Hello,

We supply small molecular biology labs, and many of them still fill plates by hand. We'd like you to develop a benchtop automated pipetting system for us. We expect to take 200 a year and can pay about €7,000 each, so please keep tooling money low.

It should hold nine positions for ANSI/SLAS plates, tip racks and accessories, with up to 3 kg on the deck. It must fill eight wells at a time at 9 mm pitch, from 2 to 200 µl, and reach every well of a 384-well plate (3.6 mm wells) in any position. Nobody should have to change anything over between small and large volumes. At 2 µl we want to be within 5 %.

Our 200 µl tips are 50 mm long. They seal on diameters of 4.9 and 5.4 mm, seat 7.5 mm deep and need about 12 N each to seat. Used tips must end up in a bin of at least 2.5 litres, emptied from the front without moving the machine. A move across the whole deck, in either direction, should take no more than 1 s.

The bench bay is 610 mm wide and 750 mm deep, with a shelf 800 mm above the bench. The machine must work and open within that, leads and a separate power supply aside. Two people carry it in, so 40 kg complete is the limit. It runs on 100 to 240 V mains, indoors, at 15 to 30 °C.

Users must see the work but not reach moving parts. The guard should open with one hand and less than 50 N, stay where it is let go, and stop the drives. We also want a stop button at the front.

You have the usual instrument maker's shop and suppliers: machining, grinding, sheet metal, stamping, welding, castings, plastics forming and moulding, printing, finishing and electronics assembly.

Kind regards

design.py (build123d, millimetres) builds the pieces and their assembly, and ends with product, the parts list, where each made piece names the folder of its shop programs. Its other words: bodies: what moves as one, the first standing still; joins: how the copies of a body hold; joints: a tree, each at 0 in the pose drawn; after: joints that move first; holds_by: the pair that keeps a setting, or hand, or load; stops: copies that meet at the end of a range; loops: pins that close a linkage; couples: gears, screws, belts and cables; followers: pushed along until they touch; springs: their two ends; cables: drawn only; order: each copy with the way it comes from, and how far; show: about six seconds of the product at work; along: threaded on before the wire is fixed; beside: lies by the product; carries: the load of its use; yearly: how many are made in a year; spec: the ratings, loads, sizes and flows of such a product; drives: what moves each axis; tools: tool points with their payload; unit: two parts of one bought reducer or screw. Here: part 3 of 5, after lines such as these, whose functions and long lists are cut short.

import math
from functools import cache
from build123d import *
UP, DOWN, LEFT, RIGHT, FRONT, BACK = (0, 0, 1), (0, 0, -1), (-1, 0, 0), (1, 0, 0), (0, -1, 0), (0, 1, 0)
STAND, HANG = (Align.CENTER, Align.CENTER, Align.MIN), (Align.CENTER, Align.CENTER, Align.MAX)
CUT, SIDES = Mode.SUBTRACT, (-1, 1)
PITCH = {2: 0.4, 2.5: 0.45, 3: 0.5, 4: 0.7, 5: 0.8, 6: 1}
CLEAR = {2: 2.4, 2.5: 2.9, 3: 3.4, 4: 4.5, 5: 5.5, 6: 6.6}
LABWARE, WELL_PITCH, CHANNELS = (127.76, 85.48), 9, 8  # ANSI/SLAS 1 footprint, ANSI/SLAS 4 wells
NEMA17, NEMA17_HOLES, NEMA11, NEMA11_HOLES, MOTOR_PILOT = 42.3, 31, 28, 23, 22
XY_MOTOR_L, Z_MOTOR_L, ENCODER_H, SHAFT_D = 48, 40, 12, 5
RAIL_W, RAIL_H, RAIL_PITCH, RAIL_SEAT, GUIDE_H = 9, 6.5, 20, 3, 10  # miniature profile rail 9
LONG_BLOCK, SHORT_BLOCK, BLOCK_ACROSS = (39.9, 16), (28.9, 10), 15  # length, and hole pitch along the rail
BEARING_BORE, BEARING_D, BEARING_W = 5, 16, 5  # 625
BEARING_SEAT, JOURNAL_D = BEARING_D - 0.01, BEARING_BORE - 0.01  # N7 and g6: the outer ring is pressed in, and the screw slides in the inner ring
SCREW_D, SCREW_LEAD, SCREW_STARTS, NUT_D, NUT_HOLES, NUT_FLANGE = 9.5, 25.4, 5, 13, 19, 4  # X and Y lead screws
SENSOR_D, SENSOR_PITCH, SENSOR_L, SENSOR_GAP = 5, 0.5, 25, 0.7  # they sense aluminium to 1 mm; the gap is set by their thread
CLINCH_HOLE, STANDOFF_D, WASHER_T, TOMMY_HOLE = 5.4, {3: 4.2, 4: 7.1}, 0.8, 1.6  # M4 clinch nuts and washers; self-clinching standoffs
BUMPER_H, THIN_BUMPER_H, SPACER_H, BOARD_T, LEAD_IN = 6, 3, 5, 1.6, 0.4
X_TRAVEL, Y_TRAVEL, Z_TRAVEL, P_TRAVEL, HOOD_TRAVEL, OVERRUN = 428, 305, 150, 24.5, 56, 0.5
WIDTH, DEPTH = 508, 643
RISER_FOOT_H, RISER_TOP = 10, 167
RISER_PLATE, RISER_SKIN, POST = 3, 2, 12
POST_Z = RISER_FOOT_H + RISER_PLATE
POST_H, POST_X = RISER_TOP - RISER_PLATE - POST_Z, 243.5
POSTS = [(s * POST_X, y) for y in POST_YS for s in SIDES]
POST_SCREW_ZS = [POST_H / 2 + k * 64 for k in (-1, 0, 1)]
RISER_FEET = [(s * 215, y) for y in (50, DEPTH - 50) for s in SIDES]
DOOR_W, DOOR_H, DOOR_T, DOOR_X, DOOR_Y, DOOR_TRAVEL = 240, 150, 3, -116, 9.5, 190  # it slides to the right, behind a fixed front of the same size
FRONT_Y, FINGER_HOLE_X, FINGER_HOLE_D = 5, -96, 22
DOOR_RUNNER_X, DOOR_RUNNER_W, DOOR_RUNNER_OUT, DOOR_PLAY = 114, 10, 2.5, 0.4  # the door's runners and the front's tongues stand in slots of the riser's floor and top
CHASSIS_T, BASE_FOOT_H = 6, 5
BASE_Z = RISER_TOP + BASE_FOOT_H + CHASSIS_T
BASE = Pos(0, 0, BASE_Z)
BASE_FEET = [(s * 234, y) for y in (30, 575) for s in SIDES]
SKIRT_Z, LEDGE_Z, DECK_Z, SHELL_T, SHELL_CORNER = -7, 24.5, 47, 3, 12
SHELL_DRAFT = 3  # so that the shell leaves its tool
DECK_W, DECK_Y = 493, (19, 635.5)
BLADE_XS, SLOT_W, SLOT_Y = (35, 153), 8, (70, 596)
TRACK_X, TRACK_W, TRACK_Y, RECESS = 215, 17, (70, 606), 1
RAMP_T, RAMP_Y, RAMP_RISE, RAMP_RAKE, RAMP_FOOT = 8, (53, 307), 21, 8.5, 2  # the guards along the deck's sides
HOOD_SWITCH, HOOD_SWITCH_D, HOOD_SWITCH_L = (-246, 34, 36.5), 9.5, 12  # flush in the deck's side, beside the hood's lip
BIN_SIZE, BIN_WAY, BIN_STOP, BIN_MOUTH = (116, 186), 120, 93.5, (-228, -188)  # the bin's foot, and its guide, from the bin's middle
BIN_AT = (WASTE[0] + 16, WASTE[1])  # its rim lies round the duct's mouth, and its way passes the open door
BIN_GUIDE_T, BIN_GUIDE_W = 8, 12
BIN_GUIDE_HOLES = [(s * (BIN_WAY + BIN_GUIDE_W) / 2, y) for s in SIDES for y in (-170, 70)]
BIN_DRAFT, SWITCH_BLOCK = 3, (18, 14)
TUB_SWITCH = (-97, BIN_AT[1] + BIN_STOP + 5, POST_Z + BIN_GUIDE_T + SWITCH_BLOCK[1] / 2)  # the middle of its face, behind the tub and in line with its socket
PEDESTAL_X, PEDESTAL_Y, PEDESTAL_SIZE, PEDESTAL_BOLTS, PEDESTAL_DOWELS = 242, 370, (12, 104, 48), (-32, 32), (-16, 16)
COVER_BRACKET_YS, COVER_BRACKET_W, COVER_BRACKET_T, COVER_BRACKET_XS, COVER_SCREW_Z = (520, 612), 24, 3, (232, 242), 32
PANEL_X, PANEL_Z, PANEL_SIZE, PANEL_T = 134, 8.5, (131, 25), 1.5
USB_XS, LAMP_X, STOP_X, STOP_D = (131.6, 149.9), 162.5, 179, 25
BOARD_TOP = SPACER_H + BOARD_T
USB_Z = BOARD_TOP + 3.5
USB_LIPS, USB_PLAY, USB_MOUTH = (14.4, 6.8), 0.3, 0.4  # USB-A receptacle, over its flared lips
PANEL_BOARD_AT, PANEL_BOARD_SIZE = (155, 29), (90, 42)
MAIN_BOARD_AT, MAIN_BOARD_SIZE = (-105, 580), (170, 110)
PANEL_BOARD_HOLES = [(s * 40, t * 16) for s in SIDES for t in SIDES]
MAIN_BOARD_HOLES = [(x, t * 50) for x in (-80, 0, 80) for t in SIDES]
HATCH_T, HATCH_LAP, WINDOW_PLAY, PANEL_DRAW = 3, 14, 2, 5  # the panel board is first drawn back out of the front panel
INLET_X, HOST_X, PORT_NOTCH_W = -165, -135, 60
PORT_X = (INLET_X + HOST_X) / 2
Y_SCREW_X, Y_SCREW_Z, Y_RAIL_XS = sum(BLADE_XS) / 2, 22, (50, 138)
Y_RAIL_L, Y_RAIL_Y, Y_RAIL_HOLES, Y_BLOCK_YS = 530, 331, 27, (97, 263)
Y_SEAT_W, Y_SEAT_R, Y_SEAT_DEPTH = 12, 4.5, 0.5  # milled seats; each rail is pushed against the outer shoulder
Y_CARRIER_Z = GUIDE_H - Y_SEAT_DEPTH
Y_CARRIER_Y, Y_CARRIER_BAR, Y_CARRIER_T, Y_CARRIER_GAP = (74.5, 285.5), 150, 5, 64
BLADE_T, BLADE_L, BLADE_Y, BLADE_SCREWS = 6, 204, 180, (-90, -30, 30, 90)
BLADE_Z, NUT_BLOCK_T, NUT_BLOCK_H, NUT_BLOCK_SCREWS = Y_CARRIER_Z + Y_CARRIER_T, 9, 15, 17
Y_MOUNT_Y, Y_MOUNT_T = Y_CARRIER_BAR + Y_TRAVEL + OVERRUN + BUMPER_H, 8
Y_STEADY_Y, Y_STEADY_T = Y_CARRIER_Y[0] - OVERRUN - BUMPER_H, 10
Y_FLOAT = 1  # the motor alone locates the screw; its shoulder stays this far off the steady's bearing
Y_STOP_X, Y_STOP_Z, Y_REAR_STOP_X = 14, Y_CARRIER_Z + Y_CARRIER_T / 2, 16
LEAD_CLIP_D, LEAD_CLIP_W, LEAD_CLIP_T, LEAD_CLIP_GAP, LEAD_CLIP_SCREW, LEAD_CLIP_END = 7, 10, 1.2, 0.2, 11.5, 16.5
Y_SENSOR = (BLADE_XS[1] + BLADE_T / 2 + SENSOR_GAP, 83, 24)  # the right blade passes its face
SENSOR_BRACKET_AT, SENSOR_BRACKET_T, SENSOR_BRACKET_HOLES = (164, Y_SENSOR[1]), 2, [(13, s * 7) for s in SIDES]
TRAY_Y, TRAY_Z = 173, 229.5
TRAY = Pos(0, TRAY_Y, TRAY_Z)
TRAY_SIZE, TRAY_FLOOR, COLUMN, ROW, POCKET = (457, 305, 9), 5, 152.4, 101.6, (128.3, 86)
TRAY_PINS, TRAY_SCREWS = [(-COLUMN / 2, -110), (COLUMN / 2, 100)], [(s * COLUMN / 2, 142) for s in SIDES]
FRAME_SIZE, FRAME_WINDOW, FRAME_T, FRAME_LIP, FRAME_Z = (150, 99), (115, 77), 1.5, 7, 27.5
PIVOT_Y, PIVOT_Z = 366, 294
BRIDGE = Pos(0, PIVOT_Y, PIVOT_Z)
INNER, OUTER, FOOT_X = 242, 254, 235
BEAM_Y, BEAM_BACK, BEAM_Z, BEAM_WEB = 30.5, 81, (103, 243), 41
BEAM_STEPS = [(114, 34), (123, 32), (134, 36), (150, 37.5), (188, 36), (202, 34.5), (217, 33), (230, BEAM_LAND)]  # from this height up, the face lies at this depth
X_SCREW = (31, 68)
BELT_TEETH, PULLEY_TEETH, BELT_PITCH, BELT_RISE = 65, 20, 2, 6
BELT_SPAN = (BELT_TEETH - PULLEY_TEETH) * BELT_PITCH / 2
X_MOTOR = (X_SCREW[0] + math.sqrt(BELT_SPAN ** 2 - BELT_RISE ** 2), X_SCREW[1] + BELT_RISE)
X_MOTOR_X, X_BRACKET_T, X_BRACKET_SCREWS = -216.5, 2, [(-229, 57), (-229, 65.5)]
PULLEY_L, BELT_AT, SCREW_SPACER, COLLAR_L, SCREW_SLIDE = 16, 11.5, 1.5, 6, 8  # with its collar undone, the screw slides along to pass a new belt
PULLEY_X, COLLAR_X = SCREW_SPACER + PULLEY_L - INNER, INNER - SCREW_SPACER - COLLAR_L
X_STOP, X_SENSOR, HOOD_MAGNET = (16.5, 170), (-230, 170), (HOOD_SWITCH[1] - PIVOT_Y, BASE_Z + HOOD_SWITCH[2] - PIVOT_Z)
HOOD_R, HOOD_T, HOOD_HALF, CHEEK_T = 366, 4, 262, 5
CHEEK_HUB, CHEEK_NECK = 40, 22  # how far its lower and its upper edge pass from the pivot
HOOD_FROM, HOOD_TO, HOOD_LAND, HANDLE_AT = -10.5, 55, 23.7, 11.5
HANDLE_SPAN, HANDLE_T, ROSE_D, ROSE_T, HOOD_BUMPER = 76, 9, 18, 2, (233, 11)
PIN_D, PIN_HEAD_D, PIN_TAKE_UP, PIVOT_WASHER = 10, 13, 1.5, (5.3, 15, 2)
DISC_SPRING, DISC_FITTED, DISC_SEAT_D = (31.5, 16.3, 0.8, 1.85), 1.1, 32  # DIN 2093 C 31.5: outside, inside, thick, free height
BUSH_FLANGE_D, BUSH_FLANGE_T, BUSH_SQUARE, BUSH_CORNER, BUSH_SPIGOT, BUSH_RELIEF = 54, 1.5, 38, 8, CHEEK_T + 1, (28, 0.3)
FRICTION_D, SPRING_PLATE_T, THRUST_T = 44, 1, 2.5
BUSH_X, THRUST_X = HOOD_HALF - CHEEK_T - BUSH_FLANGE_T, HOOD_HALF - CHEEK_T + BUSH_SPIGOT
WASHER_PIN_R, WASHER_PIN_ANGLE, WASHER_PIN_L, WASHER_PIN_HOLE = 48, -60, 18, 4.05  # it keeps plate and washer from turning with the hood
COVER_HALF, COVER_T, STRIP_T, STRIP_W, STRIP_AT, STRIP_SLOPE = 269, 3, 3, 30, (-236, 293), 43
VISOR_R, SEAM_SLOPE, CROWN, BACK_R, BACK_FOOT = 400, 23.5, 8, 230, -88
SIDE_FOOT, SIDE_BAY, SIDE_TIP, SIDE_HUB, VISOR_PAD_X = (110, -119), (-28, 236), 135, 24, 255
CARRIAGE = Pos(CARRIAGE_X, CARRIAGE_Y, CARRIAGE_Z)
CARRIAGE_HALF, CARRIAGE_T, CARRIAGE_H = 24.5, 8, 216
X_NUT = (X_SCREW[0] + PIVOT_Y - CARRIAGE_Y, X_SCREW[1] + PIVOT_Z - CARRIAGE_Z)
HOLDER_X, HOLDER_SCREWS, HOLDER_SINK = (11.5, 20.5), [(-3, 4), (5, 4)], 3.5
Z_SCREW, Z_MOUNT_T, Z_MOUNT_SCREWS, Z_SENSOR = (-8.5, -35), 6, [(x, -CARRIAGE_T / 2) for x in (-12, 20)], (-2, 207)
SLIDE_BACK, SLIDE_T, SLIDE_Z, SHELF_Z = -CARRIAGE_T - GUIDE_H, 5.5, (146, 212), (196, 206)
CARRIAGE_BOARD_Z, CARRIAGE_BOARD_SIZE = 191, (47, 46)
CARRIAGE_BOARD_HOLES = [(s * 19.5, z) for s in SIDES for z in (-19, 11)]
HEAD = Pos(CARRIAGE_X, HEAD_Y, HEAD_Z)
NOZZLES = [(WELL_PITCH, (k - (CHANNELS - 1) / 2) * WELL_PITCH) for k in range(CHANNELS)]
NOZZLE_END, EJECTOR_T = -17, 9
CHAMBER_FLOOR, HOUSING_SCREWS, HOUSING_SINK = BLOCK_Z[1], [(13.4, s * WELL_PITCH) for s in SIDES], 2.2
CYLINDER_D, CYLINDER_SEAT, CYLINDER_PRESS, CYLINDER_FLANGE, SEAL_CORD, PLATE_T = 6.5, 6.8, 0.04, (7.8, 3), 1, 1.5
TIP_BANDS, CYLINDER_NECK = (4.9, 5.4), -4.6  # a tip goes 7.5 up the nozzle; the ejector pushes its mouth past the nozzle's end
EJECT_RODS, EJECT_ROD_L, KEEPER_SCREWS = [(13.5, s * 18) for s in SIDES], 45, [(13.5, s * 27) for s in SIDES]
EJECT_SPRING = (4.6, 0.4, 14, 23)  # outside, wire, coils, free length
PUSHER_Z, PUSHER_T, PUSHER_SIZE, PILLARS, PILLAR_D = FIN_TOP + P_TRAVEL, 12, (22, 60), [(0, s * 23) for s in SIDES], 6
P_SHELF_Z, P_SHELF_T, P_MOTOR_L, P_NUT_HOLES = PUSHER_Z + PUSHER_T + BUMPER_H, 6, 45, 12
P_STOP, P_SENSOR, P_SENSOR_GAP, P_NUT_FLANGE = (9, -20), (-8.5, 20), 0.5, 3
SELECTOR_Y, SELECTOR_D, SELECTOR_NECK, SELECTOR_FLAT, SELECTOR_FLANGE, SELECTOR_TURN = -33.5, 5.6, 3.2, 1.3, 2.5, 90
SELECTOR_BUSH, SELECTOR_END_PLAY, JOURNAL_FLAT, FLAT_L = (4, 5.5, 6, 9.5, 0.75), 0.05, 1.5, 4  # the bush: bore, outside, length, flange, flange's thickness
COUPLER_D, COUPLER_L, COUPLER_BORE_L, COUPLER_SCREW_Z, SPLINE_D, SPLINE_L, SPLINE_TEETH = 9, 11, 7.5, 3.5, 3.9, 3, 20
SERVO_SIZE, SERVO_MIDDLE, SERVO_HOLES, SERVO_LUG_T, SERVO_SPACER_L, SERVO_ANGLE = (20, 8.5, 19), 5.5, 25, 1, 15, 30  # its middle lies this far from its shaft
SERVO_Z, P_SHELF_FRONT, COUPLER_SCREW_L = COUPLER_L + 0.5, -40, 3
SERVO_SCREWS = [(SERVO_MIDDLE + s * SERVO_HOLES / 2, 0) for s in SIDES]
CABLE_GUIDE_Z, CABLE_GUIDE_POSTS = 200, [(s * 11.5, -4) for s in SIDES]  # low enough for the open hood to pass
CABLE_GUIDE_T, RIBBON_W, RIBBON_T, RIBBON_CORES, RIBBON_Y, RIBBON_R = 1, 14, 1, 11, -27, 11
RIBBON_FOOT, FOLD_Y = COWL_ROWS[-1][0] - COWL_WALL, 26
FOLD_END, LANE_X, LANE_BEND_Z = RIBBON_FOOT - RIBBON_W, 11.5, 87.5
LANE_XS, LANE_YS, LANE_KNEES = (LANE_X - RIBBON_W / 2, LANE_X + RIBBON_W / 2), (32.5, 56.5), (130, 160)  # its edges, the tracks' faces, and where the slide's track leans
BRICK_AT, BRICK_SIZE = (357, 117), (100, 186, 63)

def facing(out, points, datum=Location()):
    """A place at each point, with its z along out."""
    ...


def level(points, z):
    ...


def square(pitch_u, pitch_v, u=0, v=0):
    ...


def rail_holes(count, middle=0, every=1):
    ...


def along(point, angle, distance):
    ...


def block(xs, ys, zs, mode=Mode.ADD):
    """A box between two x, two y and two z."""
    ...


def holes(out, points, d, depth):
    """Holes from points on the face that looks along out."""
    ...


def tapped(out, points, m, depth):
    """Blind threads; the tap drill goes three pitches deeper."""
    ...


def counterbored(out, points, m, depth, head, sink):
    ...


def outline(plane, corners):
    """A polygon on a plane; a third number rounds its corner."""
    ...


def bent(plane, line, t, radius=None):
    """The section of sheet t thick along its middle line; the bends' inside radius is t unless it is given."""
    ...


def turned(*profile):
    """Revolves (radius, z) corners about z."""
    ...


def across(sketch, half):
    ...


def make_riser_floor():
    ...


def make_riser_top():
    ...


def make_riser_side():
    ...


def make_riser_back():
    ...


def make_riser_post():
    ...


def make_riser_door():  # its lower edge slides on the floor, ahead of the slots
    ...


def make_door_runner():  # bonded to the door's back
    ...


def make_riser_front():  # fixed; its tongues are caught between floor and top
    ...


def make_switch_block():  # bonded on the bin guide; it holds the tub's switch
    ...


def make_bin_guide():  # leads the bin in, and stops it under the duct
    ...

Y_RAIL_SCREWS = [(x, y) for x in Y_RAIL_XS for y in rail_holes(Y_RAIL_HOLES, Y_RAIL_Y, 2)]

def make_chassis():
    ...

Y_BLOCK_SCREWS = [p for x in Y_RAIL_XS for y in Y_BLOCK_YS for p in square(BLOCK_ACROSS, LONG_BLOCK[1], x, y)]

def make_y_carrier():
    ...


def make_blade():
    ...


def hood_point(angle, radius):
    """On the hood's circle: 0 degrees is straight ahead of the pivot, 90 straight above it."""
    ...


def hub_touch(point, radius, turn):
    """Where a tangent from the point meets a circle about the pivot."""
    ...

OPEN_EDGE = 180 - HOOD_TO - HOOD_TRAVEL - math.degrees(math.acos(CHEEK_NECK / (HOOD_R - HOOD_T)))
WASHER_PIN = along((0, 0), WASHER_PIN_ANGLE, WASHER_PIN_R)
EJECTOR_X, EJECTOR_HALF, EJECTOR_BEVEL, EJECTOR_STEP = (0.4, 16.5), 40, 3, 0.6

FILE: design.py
def make_ejector():
    (inner, outer), t = EJECTOR_X, EJECTOR_T
    with BuildPart() as ejector:
        across(outline(Plane.XZ, [(inner, 0), (inner, -t), (outer - EJECTOR_BEVEL, -t), (outer, EJECTOR_BEVEL - t), (outer, 0)]), EJECTOR_HALF)
        for k in range(1, CHANNELS // 2):  # the tips are broken loose two at a time, from the outside in
            half = (CHANNELS // 2 - k) * WELL_PITCH
            block(EJECTOR_X, (-half, half), (-t, k * EJECTOR_STEP - t), CUT)
        holes(UP, level(NOZZLES, 0), TIP_BANDS[1] + 0.4, t)
        holes(UP, level(NOZZLES, 0), CYLINDER_D + 0.4, 5.5)
        tapped(UP, level(EJECT_RODS, 0), 2, 4.2)
    return ejector.part


def coil(spring, length):
    with BuildPart() as tube:
        Cylinder(spring[0] / 2, length, align=STAND)
        Cylinder(spring[0] / 2 - spring[1], length, align=STAND, mode=CUT)
    return tube.part


EJECT_FITTED = EJECT_ROD_L - CHAMBER_FLOOR - PLATE_T


def make_ejector_spring():
    return coil(EJECT_SPRING, EJECT_FITTED)


# ---------------------------------------------------------------- hood and fixed cover

def hood_land(radius, distance):
    """On the flat land at the hood's lower edge, this far below the start of its curve."""
    return along(hood_point(HOOD_FROM, radius), -90 - HOOD_FROM, distance)


def make_hood_front():
    middle = (HOOD_FROM + HOOD_TO) / 2
    with BuildPart() as front:
        with BuildSketch(Plane.YZ):
            with BuildLine():
                for r in (HOOD_R, HOOD_R - HOOD_T):
                    Line(hood_land(r, HOOD_LAND), hood_land(r, 0))
                    ThreePointArc(*(hood_point(a, r) for a in (HOOD_FROM, middle, HOOD_TO)))
                Line(hood_land(HOOD_R, HOOD_LAND), hood_land(HOOD_R - HOOD_T, HOOD_LAND))
                Line(hood_point(HOOD_TO, HOOD_R), hood_point(HOOD_TO, HOOD_R - HOOD_T))
            make_face()
        extrude(amount=HOOD_HALF, both=True)
        holes((0, *hood_point(HOOD_FROM, 1)), [(s * HANDLE_SPAN / 2, *hood_land(HOOD_R, HANDLE_AT)) for s in SIDES], CLEAR[4], HOOD_T)
    return front.part


def make_hood_cheek():
    """Shut, its lower edge overlaps the deck's guard all the way to the upright."""
    r = HOOD_R - HOOD_T
    low, high = hood_land(r, HOOD_LAND), hood_point(HOOD_TO, r)
    neck = along((0, 0), OPEN_EDGE + HOOD_TRAVEL + math.degrees(math.acos(CHEEK_NECK / CHEEK_HUB)), CHEEK_HUB)
    with BuildPart() as cheek:
        with BuildSketch(Plane.YZ) as side:
            with BuildLine():
                Polyline(hub_touch(low, CHEEK_HUB, 1), low, hood_land(r, 0))
                ThreePointArc(hood_land(r, 0), hood_point(20, r), high)
                Line(high, neck)
                ThreePointArc(neck, (CHEEK_HUB, 0), hub_touch(low, CHEEK_HUB, 1))
            make_face()
            fillet(side.vertices().sort_by_distance((*neck, 0))[0], 20)
            RectangleRounded(BUSH_SQUARE + 0.2, BUSH_SQUARE + 0.2, BUSH_CORNER, rotation=WASHER_PIN_ANGLE, mode=CUT)
            with Locations(HOOD_MAGNET):  # for the interlock's magnet
                Circle(3.05, mode=CUT)
        extrude(amount=CHEEK_T / 2, both=True)
    return cheek.part


def make_handle():
    half, leg, reach, band = HANDLE_SPAN / 2, 9, 25, 5
    with BuildPart() as handle:
        with BuildSketch(Plane.XZ) as bow:
            with BuildLine():
                for x, z, top in ((half + leg / 2, 13, reach), (half - leg / 2, 13, reach - band)):
                    Polyline((-x, z), (-x, 0))
                    Polyline((x, z), (x, 0))
                    ThreePointArc((-x, z), (0, top), (x, z))
                for s in SIDES:
                    Line((s * (half - leg / 2), 0), (s * (half + leg / 2), 0))
            make_face()
            fillet(bow.vertices().filter_by(lambda v: v.Y > 1 and abs(v.X) > half), 9)
            fillet(bow.vertices().filter_by(lambda v: abs(v.Y - 13) < 0.01 and abs(v.X) < half), 5)
        extrude(amount=HANDLE_T / 2, both=True)
        tapped(DOWN, [(s * half, 0, 0) for s in SIDES], 4, 7.5)
    return handle.part


def make_handle_rose():
    with BuildPart() as rose:
        turned((CLEAR[4] / 2, 0), (ROSE_D / 2, 0), (ROSE_D / 2, 0.8), (ROSE_D / 2 - 2, ROSE_T), (CLEAR[4] / 2, ROSE_T))
    return rose.part


def make_pivot_pin():  # it slides in the upright, where the pivot screw draws it in; its head carries the cover
    r, head, seat = PIN_D / 2 - 0.03, PIN_HEAD_D / 2, THRUST_X + THRUST_T - OUTER
    low, top = INNER + PIN_TAKE_UP - OUTER, COVER_HALF - COVER_T - OUTER
    with BuildPart() as pin:
        turned((0, low), (r - LEAD_IN, low), (r, low + 0.7), (r, seat + r - head), (head, seat), (head, top), (0, top))
        holes(UP, [(0, 0, top)], 5 - PITCH[5], top - low)
        holes(UP, [(0, 0, top)], 5, 7.5)
        holes(DOWN, [(0, 0, low)], 5, 9)
    return pin.part


def make_pivot_bush():  # its square turns with the cheek; both ends rub, outside their reliefs
    top = BUSH_FLANGE_T + BUSH_SPIGOT
    with BuildPart() as bush:
        Cylinder(BUSH_FLANGE_D / 2, BUSH_FLANGE_T, align=STAND)
        with BuildSketch():
            RectangleRounded(BUSH_SQUARE, BUSH_SQUARE, BUSH_CORNER)
        extrude(amount=top)
        holes(UP, [(0, 0, top)], PIN_D + 0.06, top)
        for out, z in ((DOWN, 0), (UP, top)):
            holes(out, [(0, 0, z)], *BUSH_RELIEF)
    return bush.part


def keyed_washer(t):
    """Its lug lies on a pin of the upright, so that the bush rubs on it."""
    with BuildSketch() as face:
        Circle(FRICTION_D / 2)
        SlotCenterPoint((WASHER_PIN_R / 2, 0), (WASHER_PIN_R, 0), 12)
    extrude(face.sketch, t)
    holes(UP, [(0, 0, t)], PIN_D, t)
    holes(UP, [(WASHER_PIN_R, 0, t)], WASHER_PIN_HOLE, t)


def make_spring_plate():
    with BuildPart() as plate:
        keyed_washer(SPRING_PLATE_T)
    return plate.part


def make_thrust_washer():  # its rim keeps the cheek on the bush
    with BuildPart() as washer:
        keyed_washer(THRUST_T)
        with Locations((0, 0, THRUST_T)):
            Cone(PIN_D / 2, PIN_HEAD_D / 2, (PIN_HEAD_D - PIN_D) / 2, align=HANG, mode=CUT)
    return washer.part


VISOR_CENTRE = along(along(STRIP_AT, STRIP_SLOPE, STRIP_W / 2), STRIP_SLOPE - 90, STRIP_T + VISOR_R)
BACK_CENTRE = (VISOR_CENTRE[0] + CROWN, VISOR_CENTRE[1] + VISOR_R - BACK_R)
COVER_BACK = BACK_CENTRE[0] + BACK_R
ARM_ANGLE = math.degrees(math.atan2(STRIP_AT[1], STRIP_AT[0]))


def roof(slope, depth):
    """On the visor's curve where it rises at this slope, this far under its outer face."""
    return along(VISOR_CENTRE, 90 + slope, VISOR_R - depth)


def visor_land(distance, depth):
    return along(roof(STRIP_SLOPE, depth), STRIP_SLOPE, -distance)


def skin_line(depth, foot):
    """The white cover's curve from the seam over the crown and down the back."""
    top, turn, back = (along(BACK_CENTRE, a, BACK_R - depth) for a in (90, 45, 0))
    ThreePointArc(roof(SEAM_SLOPE, depth), roof(SEAM_SLOPE / 2, depth), roof(0, depth))
    Line(roof(0, depth), top)
    ThreePointArc(top, turn, back)
    Line(back, (back[0], foot))


def make_cover_skin():
    with BuildPart() as skin:
        with BuildSketch(Plane.YZ):
            with BuildLine():
                skin_line(0, BACK_FOOT)
                skin_line(COVER_T, BACK_FOOT)
                Line(roof(SEAM_SLOPE, 0), roof(SEAM_SLOPE, COVER_T))
                Line((COVER_BACK, BACK_FOOT), (COVER_BACK - COVER_T, BACK_FOOT))
            make_face()
        extrude(amount=COVER_HALF, both=True)
    return skin.part


COVER_SCREWS = [(y - PIVOT_Y, BASE_Z + COVER_SCREW_Z - PIVOT_Z) for y in COVER_BRACKET_YS]


def make_cover_side():
    tip = along((0, 0), ARM_ANGLE, SIDE_TIP)
    with BuildPart() as side:
        with BuildSketch(Plane.YZ):
            with BuildLine():
                skin_line(COVER_T, SIDE_FOOT[1])
                Polyline((COVER_BACK - COVER_T, SIDE_FOOT[1]), SIDE_FOOT, hub_touch(SIDE_FOOT, SIDE_HUB / 2, -1))
                ThreePointArc(hub_touch(SIDE_FOOT, SIDE_HUB / 2, -1), along((0, 0), ARM_ANGLE + 95, SIDE_HUB / 2), hub_touch(tip, SIDE_HUB / 2, 1))
                Line(hub_touch(tip, SIDE_HUB / 2, 1), tip)
                ThreePointArc(tip, SIDE_BAY, roof(SEAM_SLOPE, COVER_T))
            make_face()
        extrude(amount=COVER_T / 2, both=True)
        holes(RIGHT, [(COVER_T / 2, 0, 0)], CLEAR[5], COVER_T)
        holes(RIGHT, [(COVER_T / 2, *p) for p in COVER_SCREWS], CLEAR[4], COVER_T)
    return side.part


def make_side_window():
    tip, corner = along((0, 0), ARM_ANGLE, SIDE_TIP), visor_land(STRIP_W / 2, COVER_T)
    with BuildPart() as window:
        with BuildSketch(Plane.YZ):
            with BuildLine():
                ThreePointArc(tip, SIDE_BAY, roof(SEAM_SLOPE, COVER_T))
                ThreePointArc(*(roof(a, COVER_T) for a in (SEAM_SLOPE, 33, STRIP_SLOPE)))
                Polyline(roof(STRIP_SLOPE, COVER_T), corner, tip)
            make_face()
        extrude(amount=COVER_T / 2, both=True)
    return window.part


STRIP_PLANE = Plane((0, *STRIP_AT), x_dir=RIGHT, z_dir=(0, *along((0, 0), STRIP_SLOPE + 90, 1)))


def make_visor():
    with BuildPart() as visor:
        with BuildSketch(Plane.YZ):
            with BuildLine():
                for depth in (0, COVER_T):
                    ThreePointArc(*(roof(a, depth) for a in (SEAM_SLOPE, 33, STRIP_SLOPE)))
                    Line(roof(STRIP_SLOPE, depth), visor_land(STRIP_W, depth))
                Line(roof(SEAM_SLOPE, 0), roof(SEAM_SLOPE, COVER_T))
                Line(visor_land(STRIP_W, 0), visor_land(STRIP_W, COVER_T))
            make_face()
        extrude(amount=COVER_HALF, both=True)
        with BuildSketch(STRIP_PLANE):  # room for the strip's bends
            with GridLocations(2 * COVER_HALF, 1, 2, 1):
                Rectangle(2 * STRIP_T, STRIP_W)
        extrude(amount=-10, mode=CUT)
    return visor.part


SEAM_STRAP_W = 26


def make_seam_strap():
    with BuildPart() as strap:
        Box(2 * (COVER_HALF - COVER_T) - 1, SEAM_STRAP_W, COVER_T, align=HANG)
    return strap.part


def make_cross_strip():
    """One flat bar: the strip across the visor's edge and the two arms down to the pivots."""
    x, knee = COVER_HALF + STRIP_T / 2, along(STRIP_AT, STRIP_SLOPE - 90, 16)
    upper, lower = (along(knee, STRIP_SLOPE, s * STRIP_W / 2) for s in (1, -1))
    with BuildPart() as strip:
        section = Plane(STRIP_PLANE.origin, x_dir=RIGHT, z_dir=-STRIP_PLANE.y_dir)
        across(bent(section, [(-x, -400), (-x, -STRIP_T / 2), (x, -STRIP_T / 2), (x, -400)], STRIP_T), 80)
        with BuildSketch(Plane.YZ):
            with BuildLine():
                Polyline(hub_touch(upper, STRIP_W / 2, -1), upper, along(upper, STRIP_SLOPE + 90, 20), along(lower, STRIP_SLOPE + 90, 20), lower, hub_touch(lower, STRIP_W / 2, 1))
                ThreePointArc(hub_touch(lower, STRIP_W / 2, 1), along((0, 0), ARM_ANGLE, -STRIP_W / 2), hub_touch(upper, STRIP_W / 2, -1))
            make_face()
            Circle(CLEAR[5] / 2, mode=CUT)
        extrude(amount=x + STRIP_T, both=True, mode=Mode.INTERSECT)
    return strip.part


# ---------------------------------------------------------------- bought parts

CAP_HEAD = {2: (3.8, 2, 1.5), 2.5: (4.5, 2.5, 2), 3: (5.5, 3, 2.5), 4: (7, 4, 3), 5: (8.5, 5, 4)}  # across, high, key
BUTTON_HEAD = {2.5: (4.7, 1.4, 1.5), 3: (5.7, 1.65, 2), 4: (7.6, 2.2, 2.5), 5: (9.5, 2.75, 3), 6: (10.5, 3.3, 4)}
PAN_HEAD = {2: (4, 1.6), 2.2: (4.2, 1.83), 2.9: (5.5, 2.41), 3.5: (6.6, 2.9)}


def key_socket(key, top, depth):
    with BuildSketch(Plane.XY.offset(top)) as hexagon:
        RegularPolygon(key / 2, 6, major_radius=False)
    extrude(hexagon.sketch, -depth, mode=CUT)


def shank(m, length):
    return (0, -length), (0.38 * m, -length), (m / 2, 0.12 * m - length), (m / 2, 0)


def cap_screw(m, length):  # ISO 4762
    d, h, key = CAP_HEAD[m]
    with BuildPart() as screw:
        turned(*shank(m, length), (d / 2, 0), (d / 2, 0.9 * h), (d / 2 - 0.1 * h, h), (0, h))
        key_socket(key, h, 0.55 * h)
    return screw.part


def button_screw(m, length):  # ISO 7380
    d, h, key = BUTTON_HEAD[m]
    with BuildPart() as screw:
        turned(*shank(m, length), (d / 2, 0), (d / 2, 0.15 * h), (0.4 * d, 0.65 * h), (0.6 * key, h), (0, h))
        key_socket(key, h, 0.6 * h)
    return screw.part


def flat_screw(m, length):  # ISO 10642
    with BuildPart() as screw:
        turned(*shank(m, length)[:3], (m / 2, -0.62 * m), (1.12 * m, 0), (0, 0))
        key_socket(BUTTON_HEAD[m][2], 0, 0.4 * m)
    return screw.part


def pan_screw(d, length, pointed=False):  # ISO 7045, or a tapping screw
    across_head, h = PAN_HEAD[d]
    stem = ((0, -length), (0.09 * d, -length), (d / 2, 0.8 * d - length), (d / 2, 0)) if pointed else shank(d, length)
    with BuildPart() as screw:
        turned(*stem, (across_head / 2, 0), (across_head / 2, h / 2), (0.32 * across_head, h), (0, h))
        for u, v in ((d / 2, d / 10), (d / 10, d / 2)):
            block((-u, u), (-v, v), (h / 2, h), CUT)
    return screw.part


def thumb_screw(m, length, d, h, collar):
    with BuildPart() as screw:
        turned(*shank(m, length), (m, 0), (m, collar), (d / 2, collar), (d / 2, h - 0.6), (d / 2 - 0.6, h), (0, h))
        with Locations((0, 0, collar)):
            with PolarLocations(d / 2 + 0.2, 16):
                Cylinder(0.6, h, align=STAND, mode=CUT)
    return screw.part


def make_tray_thumb_screw():
    with BuildPart() as screw:
        add(thumb_screw(4, 10, 16, 9.5, 6))
        with Locations((0, 0, 10)):  # its ring, folded down
            Torus(6, 0.9)
    return screw.part


def shoulder_screw(d, length):  # with an M2 end
    r = d / 2 - 0.01
    with BuildPart() as screw:
        turned((0, -length - 3.6), (1, -length - 3.6), (1, -length), (r, -length), (r, 0), (2.5, 0), (2.5, 2), (0, 2))
        key_socket(1.5, 2, 1.2)
    return screw.part


def ring(bore, d, length, z=0):
    with BuildPart() as sleeve:
        turned((bore / 2, z), (d / 2, z), (d / 2, z + length), (bore / 2, z + length))
    return sleeve.part


def dowel(d, length):  # ISO 2338
    with BuildPart() as pin:
        Cylinder(d / 2, length, align=STAND)
        chamfer(pin.edges().filter_by(GeomType.CIRCLE), d / 10)
    return pin.part


def slug(d, length):
    with BuildPart() as body:
        Cylinder(d / 2, length, align=STAND)
    return body.part


def bumper(d, h):
    with BuildPart() as pad:
        Cone(0.42 * d, d / 2, h, align=HANG)
    return pad.part


def o_ring(bore):
    with BuildPart() as seal:
        Torus((bore + SEAL_CORD) / 2, SEAL_CORD / 2)
    return seal.part


def make_sensor_nut():
    with BuildPart() as nut:
        with BuildSketch():
            RegularPolygon(4, 6, major_radius=False)
            Circle(SENSOR_D / 2, mode=CUT)
        extrude(amount=2.5)
    return nut.part


def make_clinch_nut():
    with BuildPart() as nut:
        turned((2, -0.9), (CLINCH_HOLE / 2, -0.9), (CLINCH_HOLE / 2, 0), (3.95, 0), (3.95, 2), (2, 2))
    return nut.part


def diamond_pin(d, length, seat):
    """Relieved along x above its seat, so that a piece goes on whatever the spacing of its two holes."""
    r = d / 2 + 0.1
    with BuildPart() as pin:
        add(dowel(d, length))
        for s in SIDES:
            extrude(outline(Plane.XY.offset(seat), [(s * 0.4, r), (s * 0.37 * d, 0), (s * 0.4, -r), (s * d, -r), (s * d, r)]), length, mode=CUT)
    return pin.part


def make_cable_clamp():
    with BuildPart() as clamp:
        Box(20, 31, 4.5, align=STAND)
        block((-10, 10), (-13.5, 13.5), (1.4, 3.2), CUT)
    return clamp.part


LEAD_CLIP_Z, LEAD_CLIP_TOP = LEAD_CLIP_T + LEAD_CLIP_D / 2, 2 * LEAD_CLIP_T + LEAD_CLIP_GAP


def make_lead_clip():  # a P-clip; the leads run along y
    r = LEAD_CLIP_D / 2
    with BuildPart() as clip:
        with BuildSketch(Plane.XZ):
            with Locations((0, LEAD_CLIP_Z)):
                Circle(LEAD_CLIP_Z)
            Rectangle(LEAD_CLIP_END, LEAD_CLIP_TOP, align=Align.MIN)
            with Locations((0, LEAD_CLIP_Z)):
                Circle(r, mode=CUT)
        extrude(amount=LEAD_CLIP_W / 2, both=True)
        block((0, LEAD_CLIP_END), (-LEAD_CLIP_W, LEAD_CLIP_W), (LEAD_CLIP_T, LEAD_CLIP_T + LEAD_CLIP_GAP), CUT)
        fillet(clip.edges().filter_by(Axis.Z).group_by(Axis.X)[-1], 0.4 * LEAD_CLIP_W)
        holes(UP, [(LEAD_CLIP_SCREW, 0, LEAD_CLIP_TOP)], 4.4, LEAD_CLIP_TOP)
    return clip.part


FOOT_SEAT = 2.8


def make_riser_foot():
    with BuildPart() as foot:
        turned((2.15, 0), (2.15, -FOOT_SEAT), (4.5, -FOOT_SEAT), (4.5, -RISER_FOOT_H), (8.5, -RISER_FOOT_H, 1), (10, 0))
    return foot.part


def make_disc_spring():  # pressed 0.75 flatter than it is free; its rim is drawn 0.3 into its seat on z = 0
    (outer, inner, t, _), sunk = DISC_SPRING, 0.3
    with BuildPart() as disc:
        turned((outer / 2, -sunk), (outer / 2, t - sunk), (inner / 2, DISC_FITTED), (inner / 2, DISC_FITTED - t))
    return disc.part


def rail_section(play=0):
    w, waist = RAIL_W / 2 + play, 3.7 + play
    half = [(w, 0), (w, 2.9), (waist, 3.8), (waist, 4.4), (w, 5.2), (w, RAIL_H + play)]
    return outline(Plane.YZ, half + [(-y, z) for y, z in half[::-1]])


def rail(length, count):
    with BuildPart() as bar:
        across(rail_section(), length / 2)
        counterbored(UP, [(x, 0, RAIL_H) for x in rail_holes(count)], 3, RAIL_H, 6, RAIL_H - RAIL_SEAT)
    return bar.part


def rail_block(length, pitch):
    with BuildPart() as runner:
        block((5 - length / 2, length / 2 - 5), (-10, 10), (2, GUIDE_H))
        block((-length / 2, length / 2), (-9.7, 9.7), (2, GUIDE_H - 0.4))  # end caps and wipers
        extrude(rail_section(0.05), length, both=True, mode=CUT)
        holes(UP, level(square(pitch, BLOCK_ACROSS), GUIDE_H), 3, 3)
    return runner.part


def stepper(side, length, pitch, m, deep):
    """Flange on z = 0, shaft up, plug toward -y."""
    with BuildPart() as motor:
        for z0, z1, corner in ((0, -8, 0.1), (-8, 9 - length, 0.14), (9 - length, -length, 0.1)):
            with BuildSketch(Plane.XY.offset(z0)) as section:
                Rectangle(side, side)
                chamfer(section.vertices(), corner * side)
            extrude(amount=z1 - z0)
        Cylinder(MOTOR_PILOT / 2, 2, align=STAND)
        block((-6, 6), (-side / 2 - 4, -side / 2), (1 - length, 8 - length))
        holes(UP, [(0, 0, 2)], SHAFT_D + 0.1, length + 2)
        holes(UP, level(square(pitch, pitch), 0), m, deep)
    return motor.part


def make_encoder():
    with BuildPart() as encoder:
        with BuildSketch():
            Circle(15)
            with Locations((0, -10)):
                Rectangle(18, 20)
        extrude(amount=-ENCODER_H)
        holes(UP, [(0, 0, 0)], SHAFT_D + 0.1, ENCODER_H - 3)
    return encoder.part


MOTOR_SHAFT_L, Y_SCREW_L, Z_SCREW_L, P_SCREW_L = 24, Y_MOUNT_Y + Y_MOUNT_T - Y_STEADY_Y - Y_FLOAT, 180, 47
Z_SCREW_D, P_SCREW_D, NUT_L = 8, 5, 20


def make_x_motor_shaft():
    with BuildPart() as shaft:
        turned((0, -XY_MOTOR_L - 8), (SHAFT_D / 2, -XY_MOTOR_L - 8), (SHAFT_D / 2, MOTOR_SHAFT_L), (0, MOTOR_SHAFT_L))
        block((2, SHAFT_D), (-SHAFT_D, SHAFT_D), (MOTOR_SHAFT_L - 15, MOTOR_SHAFT_L), CUT)
    return shaft.part


def motor_screw(back, d, length, journal=0):
    """A motor's shaft that runs on as the lead screw; its journal, g6, slides in the bearing."""
    r = JOURNAL_D / 2
    end = [(d / 2, length - 1.5), (3.5, length - 1.5), (3.5, length), (r, length), (r, length + journal)] if journal else [(d / 2, length)]
    with BuildPart() as screw:
        turned((0, -back), (SHAFT_D / 2, -back), (SHAFT_D / 2, 2.5), *([(d / 2, 2.5)] if d > SHAFT_D else []), *end, (0, length + journal))
    return screw.part

def make_x_screw():
    """Along z. The pulley sits on one journal; the collar on the other sets the end float. Both journals, g6 and greased, slide into their bearings by hand."""
    end, r = INNER + BEARING_W, JOURNAL_D / 2
    leads, rest = divmod(COLLAR_X - SCREW_SLIDE - PULLEY_X, SCREW_LEAD)
    with BuildSketch() as section:
        Circle(SCREW_D / 2)
        with PolarLocations(SCREW_D / 2 + 0.2, SCREW_STARTS):
            Circle(1.5, mode=CUT)
    one_lead, last_lead = (Solid.extrude_linear_with_rotation(section.face(), (0, 0, 0), (0, 0, length), 360 * length / SCREW_LEAD) for length in (SCREW_LEAD, rest))
    with BuildPart() as screw:
        for s, root, flat in ((-1, PULLEY_X, PULLEY_X - PULLEY_HUB / 2), (1, COLLAR_X - SCREW_SLIDE, COLLAR_X + COLLAR_L / 2)):
            turned((0, root), (r, root), (r, s * (end - LEAD_IN)), (r - LEAD_IN, s * end), (0, s * end))
            block((2, SHAFT_D), (-SHAFT_D, SHAFT_D), (flat - 2.5, flat + 2.5), CUT)
        with Locations(*[(0, 0, PULLEY_X + k * SCREW_LEAD) for k in range(int(leads))]):
            add(one_lead)
        with Locations((0, 0, PULLEY_X + leads * SCREW_LEAD)):
            add(last_lead)
    return screw.part


def make_lead_nut():  # anti-backlash nut of the X and Y screws
    with BuildPart() as nut:
        with BuildSketch():
            SlotOverall(NUT_HOLES + 7, NUT_D)
        extrude(amount=NUT_FLANGE)
        Cylinder(NUT_D / 2, NUT_L, align=STAND)
        holes(DOWN, [(0, 0, 0)], SCREW_D + 0.1, NUT_L)
        holes(DOWN, [(s * NUT_HOLES / 2, 0, 0) for s in SIDES], CLEAR[3], NUT_FLANGE)
    return nut.part


def round_nut(screw, flange, flange_t, barrel, screw_holes, m):
    with BuildPart() as nut:
        turned((screw / 2 + 0.05, -10), (barrel / 2, -10), (barrel / 2, 0), (flange / 2, 0), (flange / 2, flange_t), (screw / 2 + 0.05, flange_t))
        holes(DOWN, level(screw_holes, 0), CLEAR[m], flange_t)
    return nut.part


PULLEY_R, PULLEY_HUB, SET_SCREW_L = PULLEY_TEETH * BELT_PITCH / (2 * math.pi), 7, 5


def make_pulley():
    with BuildPart() as pulley:
        turned((SHAFT_D / 2, 0), (8, 0), (8, PULLEY_HUB + 1), (PULLEY_R - 0.26, PULLEY_HUB + 1), (PULLEY_R - 0.26, PULLEY_L - 1), (8, PULLEY_L - 1), (8, PULLEY_L), (SHAFT_D / 2, PULLEY_L))
        with Locations((0, 0, PULLEY_HUB + 1)):
            with PolarLocations(PULLEY_R - 0.4, PULLEY_TEETH):
                Cylinder(0.62, PULLEY_L - PULLEY_HUB - 2, align=STAND, mode=CUT)
        holes(RIGHT, [(8, 0, PULLEY_HUB / 2)], 3, 8)
    return pulley.part


def make_collar():  # DIN 705
    with BuildPart() as collar:
        add(ring(BEARING_BORE + 0.02, 10, COLLAR_L))
        holes(RIGHT, [(5, 0, COLLAR_L / 2)], 3, 5)
    return collar.part


def set_screw(length):  # ISO 4026
    with BuildPart() as screw:
        turned(*shank(3, length), (0, 0))
        key_socket(1.5, 0, 2)
    return screw.part


def make_selector_bush():
    bore, d, length, flange, flange_t = SELECTOR_BUSH
    with BuildPart() as bush:
        turned((bore / 2, -flange_t), (flange / 2, -flange_t), (flange / 2, 0), (d / 2, 0), (d / 2, length - flange_t), (bore / 2, length - flange_t))
    return bush.part


def spline(z, play=0):
    return outline(Plane.XY.offset(z), [along((0, 0), 180 * k / SPLINE_TEETH, SPLINE_D / 2 + play - 0.25 * (k % 2)) for k in range(2 * SPLINE_TEETH)])


def make_coupler():  # it also holds the selector up, and sets its end play
    with BuildPart() as coupler:
        add(ring(2.2, COUPLER_D, COUPLER_L))
        holes(DOWN, [(0, 0, 0)], SELECTOR_BUSH[0], COUPLER_BORE_L)
        extrude(spline(COUPLER_L, 0.02), SPLINE_L, dir=DOWN, mode=CUT)
        holes(FRONT, [(0, -COUPLER_D / 2, COUPLER_SCREW_Z)], 3, COUPLER_D / 2)
    return coupler.part


def make_servo():  # its shaft points down, and its lugs lie on z = SERVO_SPACER_L
    with BuildPart() as servo:
        with Locations((SERVO_MIDDLE, 0, SERVO_Z)):
            Box(*SERVO_SIZE, align=STAND)
        with BuildSketch(Plane.XY.offset(SERVO_SPACER_L)):
            with Locations((SERVO_MIDDLE, 0)):
                SlotCenterToCenter(SERVO_HOLES, 4.6)
        extrude(amount=SERVO_LUG_T)
        holes(DOWN, level(SERVO_SCREWS, SERVO_SPACER_L), 2.2, SERVO_LUG_T)
        holes(DOWN, [(0, 0, SERVO_Z)], SPLINE_D + 0.1, SPLINE_L)
    return servo.part


def make_servo_output():
    with BuildPart() as output:
        with Locations((0, 0, SERVO_Z)):
            Cylinder(SPLINE_D / 2, SPLINE_L, align=STAND)
        extrude(spline(SERVO_Z), SERVO_Z - SELECTOR_END_PLAY - COUPLER_L + SPLINE_L, dir=DOWN)
    return output.part


def make_belt():
    with BuildPart() as belt:
        with BuildSketch():
            with Locations((BELT_SPAN / 2, 0)):
                SlotCenterToCenter(BELT_SPAN, 2 * PULLEY_R + 0.76)
                SlotCenterToCenter(BELT_SPAN, 2 * PULLEY_R - 0.5, mode=CUT)
            with Locations((BELT_SPAN / 2, 0)):
                with GridLocations(BELT_PITCH, 2 * PULLEY_R - 0.8, int(BELT_SPAN / BELT_PITCH) - 3, 2):
                    Circle(0.55)
        extrude(amount=3, both=True)
    return belt.part


def make_waste_bin():
    with BuildPart() as box:
        for wall, mode in ((0, Mode.ADD), (1.5, CUT)):
            with BuildSketch(Plane.XY.offset(wall)):
                RectangleRounded(BIN_SIZE[0] - 2 * wall, BIN_SIZE[1] - 2 * wall, 14 - wall)
            extrude(amount=140, taper=-BIN_DRAFT, mode=mode)
    return box.part


def make_sample_plate():
    with BuildPart() as plate:
        with BuildSketch():
            RectangleRounded(*LABWARE, 3)
        extrude(amount=FRAME_Z - TRAY_FLOOR)
    return plate.part


def make_tip_box():
    with BuildPart() as box:
        for size, height in ((LABWARE, 6), ((117, 79), 43.5), ((113, 75), 53.5)):
            with BuildSketch():
                RectangleRounded(*size, 3)
            extrude(amount=height)
        with BuildSketch(Plane.XY.offset(53.5)):
            with GridLocations(55.5, 36.5, 2, 2):
                RectangleRounded(54, 35, 1.5)
        extrude(amount=-50, mode=CUT)
        with Locations(*level(square(111, 79), 43.5)):  # the lid's latch slots
            Box(1.6, 3, 4, align=HANG, mode=CUT)
    return box.part


def make_usb_socket():
    """USB-A; its mouth looks along -y, its feet stand on z = 0."""
    z, (across_lips, over_lips), lips = USB_Z - BOARD_TOP, USB_LIPS, (USB_MOUTH, USB_MOUTH + 0.3)
    with BuildPart() as socket:
        block((-6.55, 6.55), (USB_MOUTH, 15), (z - 2.85, z + 2.85))
        block((-6.55, 6.55), (9, 15), (0, z))
        block((-across_lips / 2, across_lips / 2), lips, (z - 2, z + 2))
        block((-5.5, 5.5), lips, (z - over_lips / 2, z + over_lips / 2))
        block((-6.25, 6.25), (0, 9), (z - 2.55, z + 2.55), CUT)
        block((-5.5, 5.5), (USB_MOUTH + 0.5, 9), (z + 0.2, z + 2))
    return socket.part


def make_lamp():
    z = USB_Z - BOARD_TOP
    with BuildPart() as lamp:
        block((-2.3, 2.3), (9, 15), (0, z + 2.5))
        with Locations(*facing(BACK, [(0, 0, z)])):
            Cylinder(1.45, 9, align=STAND)
    return lamp.part


def make_stop_key():
    with BuildPart() as key:
        Cylinder(STOP_D / 2, 0.8, align=STAND)
        with BuildSketch():
            RectangleRounded(9, 9, 1)
        extrude(amount=1.6)
    return key.part


PORT_Y, INLET_Z, PLUG_L = DEPTH - 2, 6.5, 30


def make_power_inlet():  # for a 5.5 x 2.5 plug
    with BuildPart() as inlet:
        block((-4.5, 4.5), (-16, -3), (0, 11))
        with Locations(*facing(BACK, [(0, -3, INLET_Z)])):
            Cylinder(4.5, 3, align=STAND)
        holes(BACK, [(0, 0, INLET_Z)], 5.5, 10)
    return inlet.part


def make_host_socket():  # USB-B
    with BuildPart() as socket:
        block((-6, 6), (-16, 0), (0, 11))
        block((-4.25, 4.25), (-9, 0), (1.6, 9.4), CUT)
        block((-2.8, 2.8), (-9, -0.5), (3.9, 7.1))
    return socket.part


def make_power_plug():
    with BuildPart() as plug:
        turned((0, -9.5), (2.75, -9.5), (2.75, 0), (5, 0), (5, 20), (3.5, PLUG_L), (0, PLUG_L))
    return plug.part


def make_power_brick():
    width, length, height = BRICK_SIZE
    with BuildPart() as brick:
        across(outline(Plane.XZ, [(2.5 - width / 2, 0, 4), (width / 2 - 2.5, 0, 4), (width / 2, height / 2), (width / 2 - 2.5, height, 4),
                                  (2.5 - width / 2, height, 4), (-width / 2, height / 2)]), length / 2)
        with Locations(*[(s * (width / 2 - 15), y, height) for s in SIDES for y in range(-56, 57, 8)]):  # cooling slots
            Box(32, 3.5, 4, mode=CUT)
        extrude(outline(Plane.XZ.offset(length / 2), [(5, 20), (21, 20), (25, 24), (25, 37), (1, 37), (1, 24)]), 15, dir=BACK, mode=CUT)  # IEC 60320 C14 inlet
        for x, z in ((6, 31), (13, 27), (20, 31)):
            block((x - 1, x + 1), (3 - length / 2, 15 - length / 2), (z - 2, z + 2))
        block((-29, -16), (-length / 2 - 1.5, -length / 2), (20, 39))  # mains switch
        extrude(outline(Plane.YZ.offset(-27), [(-length / 2, 22), (-length / 2 - 4.5, 22), (-length / 2 - 2, 30), (-length / 2 - 2, 37), (-length / 2, 37)]), 9, dir=RIGHT)
    return brick.part


def make_head_ribbon():
    """The head's end of its flat cable: out of the cowl, back under the guide, and down. Under the clamp two folds set it aside into the loop's lane."""
    (left, right), half, t, top = LANE_XS, RIBBON_W / 2, RIBBON_T, RIBBON_FOOT
    front, back, z = RIBBON_Y + t / 2, FOLD_Y + t / 2, CABLE_GUIDE_Z - t / 2
    with BuildPart() as ribbon:
        across(bent(Plane.YZ, [(front, top), (front, z), (back, z), (back, top)], t, RIBBON_R - t), half)
        for y, layer in ((FOLD_Y, [(-half, top), (half, top), (half, FOLD_END)]), (FOLD_Y + t, [(-half, top), (left, top), (right, FOLD_END), (half, FOLD_END)]),
                         (FOLD_Y, [(left, top), (right, FOLD_END), (left, FOLD_END)])):
            extrude(outline(Plane.XZ.offset(-y), layer), t, dir=BACK)
    return ribbon.part


# ---------------------------------------------------------------- places

def spread(shape, places):
    return [place * shape for place in places]


def on(datum, points, z=0):
    return [datum * Pos(x, y, z) for x, y in points]


def both_sides(x, points, datum, inward=False):
    """Places on the left and then the right face at this distance from the middle."""
    return [place for s in SIDES for place in facing((-s if inward else s, 0, 0), [(s * x, *p) for p in points], datum)]


def on_pivots(x):
    """Left and right on the hood's axis, with z outward and x toward the washer's pin."""
    return [BRIDGE * Location(Plane((s * x, 0, 0), x_dir=(0, *WASHER_PIN), z_dir=(s, 0, 0))) for s in SIDES]


def on_heads(points, z):
    return [place for head in HEADS for place in on(head, points, z)]


WORLD, TO_FRONT, TO_BACK, TO_LEFT, HALF_TURN = Location(), Rot(90, 0, 0), Rot(0, 0, 180) * Rot(90, 0, 0), Rot(0, -90, 0), Rot(0, 0, 180)
QUARTER, FLIP, MIDDLE = Rot(0, 0, 90), Rot(180, 0, 0), [(0, 0)]
HEADS = (HEAD, HEAD * HALF_TURN)
SKIRT_Y = (PANEL_Z - SKIRT_Z) * math.tan(math.radians(SHELL_DRAFT))
FRONT_PANEL = BASE * Pos(PANEL_X, SKIRT_Y, PANEL_Z) * Rot(90 - SHELL_DRAFT, 0, 0)
REAR_PANEL = BASE * Pos(PORT_X, DEPTH - SKIRT_Y, PANEL_Z) * HALF_TURN * Rot(90 - SHELL_DRAFT, 0, 0)
MAIN_BOARD, PANEL_BOARD = BASE * Pos(*MAIN_BOARD_AT, SPACER_H), BASE * Pos(*PANEL_BOARD_AT, SPACER_H)
CARRIAGE_BOARD = CARRIAGE * Pos(0, SPACER_H, CARRIAGE_BOARD_Z) * TO_BACK
STANDOFF_L = SPACER_H + CHASSIS_T + HATCH_T
BOARD_SCREWS = on(MAIN_BOARD, MAIN_BOARD_HOLES, BOARD_T) + on(PANEL_BOARD, PANEL_BOARD_HOLES, BOARD_T)
*CARRIAGE_BOARD_SCREWS, CABLE_POST = on(CARRIAGE_BOARD, CARRIAGE_BOARD_HOLES, BOARD_T)
POWER_PLUG = BASE * Pos(INLET_X, PORT_Y, BOARD_TOP + INLET_Z) * TO_BACK
Y_DRIVE = BASE * Pos(Y_SCREW_X, Y_MOUNT_Y + Y_MOUNT_T, Y_SCREW_Z) * TO_FRONT * Rot(0, 0, -90)
X_DRIVE = BRIDGE * Pos(X_MOTOR_X, *X_MOTOR) * TO_LEFT * HALF_TURN
Z_DRIVE = CARRIAGE * Pos(*Z_SCREW, CARRIAGE_H + Z_MOUNT_T) * FLIP
P_DRIVE = HEAD * Pos(0, 0, P_SHELF_Z + P_SHELF_T) * Rot(0, 180, 0)
SELECTOR = HEAD * Pos(0, SELECTOR_Y)
SELECTOR_DRIVE = SELECTOR * Pos(0, 0, P_SHELF_Z + P_SHELF_T)
SERVO = SELECTOR_DRIVE * Rot(0, 0, SERVO_ANGLE)
Y_NUT = BASE * Pos(Y_SCREW_X, Y_CARRIER_BAR - NUT_BLOCK_T, Y_SCREW_Z) * TO_FRONT
X_NUT_PLACE = CARRIAGE * Pos(HOLDER_X[0], *X_NUT) * TO_LEFT * QUARTER
NUT_SCREWS, P_NUT_SCREWS = [(s * NUT_HOLES / 2, 0) for s in SIDES], [(0, s * P_NUT_HOLES / 2) for s in SIDES]
PULLEYS = [BRIDGE * Pos(PULLEY_X, *axis) * TO_LEFT * HALF_TURN for axis in (X_SCREW, X_MOTOR)]
X_SCREW_PLACE = BRIDGE * Pos(0, *X_SCREW) * Rot(0, 90, 0)
BELT = BRIDGE * Location(Plane((PULLEY_X - BELT_AT, *X_SCREW), x_dir=(0, X_MOTOR[0] - X_SCREW[0], BELT_RISE), z_dir=LEFT))
BEARINGS = [*facing(FRONT, [(Y_SCREW_X, Y_STEADY_Y, Y_SCREW_Z)], BASE), *both_sides(INNER, [X_SCREW], BRIDGE)]
# Home sensors Y, X, Z and plunger: the sensing face, with the body along z; and the face that each lock nut bears on, with Y's second nut last
SENSORS = [*facing(RIGHT, [Y_SENSOR], BASE),
           BRIDGE * Pos(X_SENSOR[0], BEAM_Y - GUIDE_H + SENSOR_GAP, X_SENSOR[1]) * TO_BACK,
           CARRIAGE * Pos(Z_SENSOR[0], SLIDE_BACK + SENSOR_GAP, Z_SENSOR[1]) * TO_BACK,
           HEAD * Pos(*P_SENSOR, PUSHER_Z + PUSHER_T + P_SENSOR_GAP)]
SENSOR_NUTS = [*facing(RIGHT, [(SENSOR_BRACKET_AT[0] + SENSOR_BRACKET_T, *Y_SENSOR[1:])], BASE),
               BRIDGE * Pos(X_SENSOR[0], BEAM_STEPS[3][1], X_SENSOR[1]) * TO_FRONT,
               CARRIAGE * Pos(Z_SENSOR[0], 0, Z_SENSOR[1]) * TO_BACK,
               HEAD * Pos(*P_SENSOR, P_SHELF_Z + P_SHELF_T),
               *facing(LEFT, [(*SENSOR_BRACKET_AT, Y_SENSOR[2])], BASE)]
BUMPERS = [*facing(FRONT, [(Y_SCREW_X + Y_STOP_X, Y_STEADY_Y, Y_STOP_Z)], BASE), *facing(BACK, [(Y_SCREW_X + Y_REAR_STOP_X, Y_MOUNT_Y, Y_SCREW_Z)], BASE),
           HEAD * Pos(*P_STOP, P_SHELF_Z)]
HANDLE = BRIDGE * Location(Plane((0, *hood_land(HOOD_R, HANDLE_AT)), x_dir=RIGHT, z_dir=(0, *hood_point(HOOD_FROM, 1))))
HANDLE_FEET = [(s * HANDLE_SPAN / 2, 0) for s in SIDES]
STRAP_DEPTH = COVER_T + SEAM_STRAP_W ** 2 / (8 * (VISOR_R - COVER_T))
SEAM = BRIDGE * Pos(0, *roof(SEAM_SLOPE, STRAP_DEPTH)) * Rot(SEAM_SLOPE, 0, 0)
SEATED = TRAY * Pos(0, (POCKET[1] - LABWARE[1]) / 2, TRAY_FLOOR)  # labware, pushed against the rear pads
PIN_LINE = Rot(0, 0, math.degrees(math.atan2(TRAY_PINS[1][1] - TRAY_PINS[0][1], TRAY_PINS[1][0] - TRAY_PINS[0][0])))
DECK_GUARDS = [BASE * Pos(s * DECK_W / 2, 0, LEDGE_Z) * Rot(0, -s * SHELL_DRAFT, 0) * Pos(s * RAMP_T / 2, 0) for s in SIDES]
Y_ENCODER = Y_DRIVE * Pos(0, 0, -XY_MOTOR_L) * HALF_TURN
BRIDGE_PINS = on(BASE, [(s * PEDESTAL_X, PEDESTAL_Y) for s in SIDES], PEDESTAL_SIZE[2] - 6.5)
GLIDE_Z = BASE_Z + DECK_Z - RECESS - TRAY_Z
# On the tub's leaning rear wall, opposite its switch
TUB_MAGNET = facing((0, *along((0, 0), -BIN_DRAFT, 1)),
                    [(TUB_SWITCH[0], BIN_AT[1] + BIN_SIZE[1] / 2 + (TUB_SWITCH[2] - POST_Z) * math.tan(math.radians(BIN_DRAFT)), TUB_SWITCH[2])])[0]
VISOR_OUT = (0, *along((0, 0), STRIP_SLOPE + 90, 1))
WALL_SCREWS = [p for out, y in ((FRONT, 0), (BACK, DEPTH)) for p in facing(out, [(s * POST_X, y, POST_Z + z) for s in SIDES for z in POST_SCREW_ZS])]

if __name__ == "__main__":
    assembly = Compound(children=[
        Pos(0, 0, RISER_FOOT_H) * make_riser_floor(),  # Riser floor-1
        *spread(make_clinch_nut(), on(WORLD, RISER_FEET, POST_Z) + both_sides(COVER_HALF - COVER_T - COVER_BRACKET_T, COVER_SCREWS, BRIDGE, True)),  # Clinch nut
        *spread(make_riser_foot(), on(WORLD, RISER_FEET, RISER_FOOT_H)),  # Riser foot
        *spread(button_screw(4, 8), facing(DOWN, level(RISER_FEET, RISER_FOOT_H - FOOT_SEAT))),  # Riser foot screw
        *spread(make_riser_post(), on(WORLD, POSTS, POST_Z)),  # Riser post
        *spread(button_screw(3, 8), facing(DOWN, level(POSTS, RISER_FOOT_H))),  # Riser floor screw
        Pos(0, DEPTH - 2 * RISER_SKIN, POST_Z) * make_riser_back(),  # Riser back-1
        *spread(make_riser_side(), [Pos(0, DEPTH / 2, POST_Z) * turn for turn in (HALF_TURN, WORLD)]),  # Riser side
        *spread(button_screw(3, 10), WALL_SCREWS),  # Riser wall screw
        Pos(DOOR_X, DOOR_Y, POST_Z) * make_riser_door(),  # Riser door-1
        *spread(make_door_runner(), [Pos(DOOR_X + s * DOOR_RUNNER_X, DOOR_Y + DOOR_T, POST_Z) for s in SIDES]),  # Door runner
        Pos(-DOOR_X, FRONT_Y, POST_Z) * make_riser_front(),  # Riser front-1
        Pos(0, 0, RISER_TOP - RISER_PLATE) * make_riser_top(),  # Riser top-1
        *spread(flat_screw(3, 8), on(WORLD, POSTS, RISER_TOP)),  # Riser top screw
        Pos(*BIN_AT, POST_Z) * make_bin_guide(),  # Bin guide-1
        *spread(button_screw(3, 12), on(Pos(*BIN_AT, POST_Z), BIN_GUIDE_HOLES, BIN_GUIDE_T)),  # Bin guide screw
        Pos(*BIN_AT, POST_Z) * make_waste_bin(),  # Waste bin-1
        TUB_MAGNET * slug(6, 3),  # Tub magnet-1
        Pos(*TUB_SWITCH) * make_switch_block(),  # Switch block-1
        Pos(*TUB_SWITCH) * TO_BACK * slug(HOOD_SWITCH_D, HOOD_SWITCH_L),  # Tub switch-1
        *spread(ring(4.3, 20, BASE_FOOT_H), on(WORLD, BASE_FEET, RISER_TOP)),  # Base foot
        *spread(cap_screw(4, 14), facing(DOWN, level(BASE_FEET, RISER_TOP - RISER_PLATE))),  # Base foot screw

        BASE * make_chassis(),  # Chassis-1
        *spread(rail(Y_RAIL_L, Y_RAIL_HOLES), [BASE * Pos(x, Y_RAIL_Y, -Y_SEAT_DEPTH) * QUARTER for x in Y_RAIL_XS]),  # Y rail
        *spread(cap_screw(3, 8), on(BASE, Y_RAIL_SCREWS, RAIL_SEAT - Y_SEAT_DEPTH)),  # Y rail screw
        *spread(rail_block(*LONG_BLOCK), [BASE * Pos(x, y, -Y_SEAT_DEPTH) * QUARTER for y in Y_BLOCK_YS for x in Y_RAIL_XS]),  # Y block
        BASE * Pos(0, 0, Y_CARRIER_Z) * make_y_carrier(),  # Y carrier-1
        *spread(ring(3.2, 7, 0.5), on(BASE, Y_BLOCK_SCREWS, BLADE_Z)),  # Y block washer
        *spread(cap_screw(3, 8), on(BASE, Y_BLOCK_SCREWS, BLADE_Z + 0.5)),  # Y block screw
        *spread(make_blade(), on(BASE, [(x, BLADE_Y) for x in BLADE_XS], BLADE_Z)),  # Blade
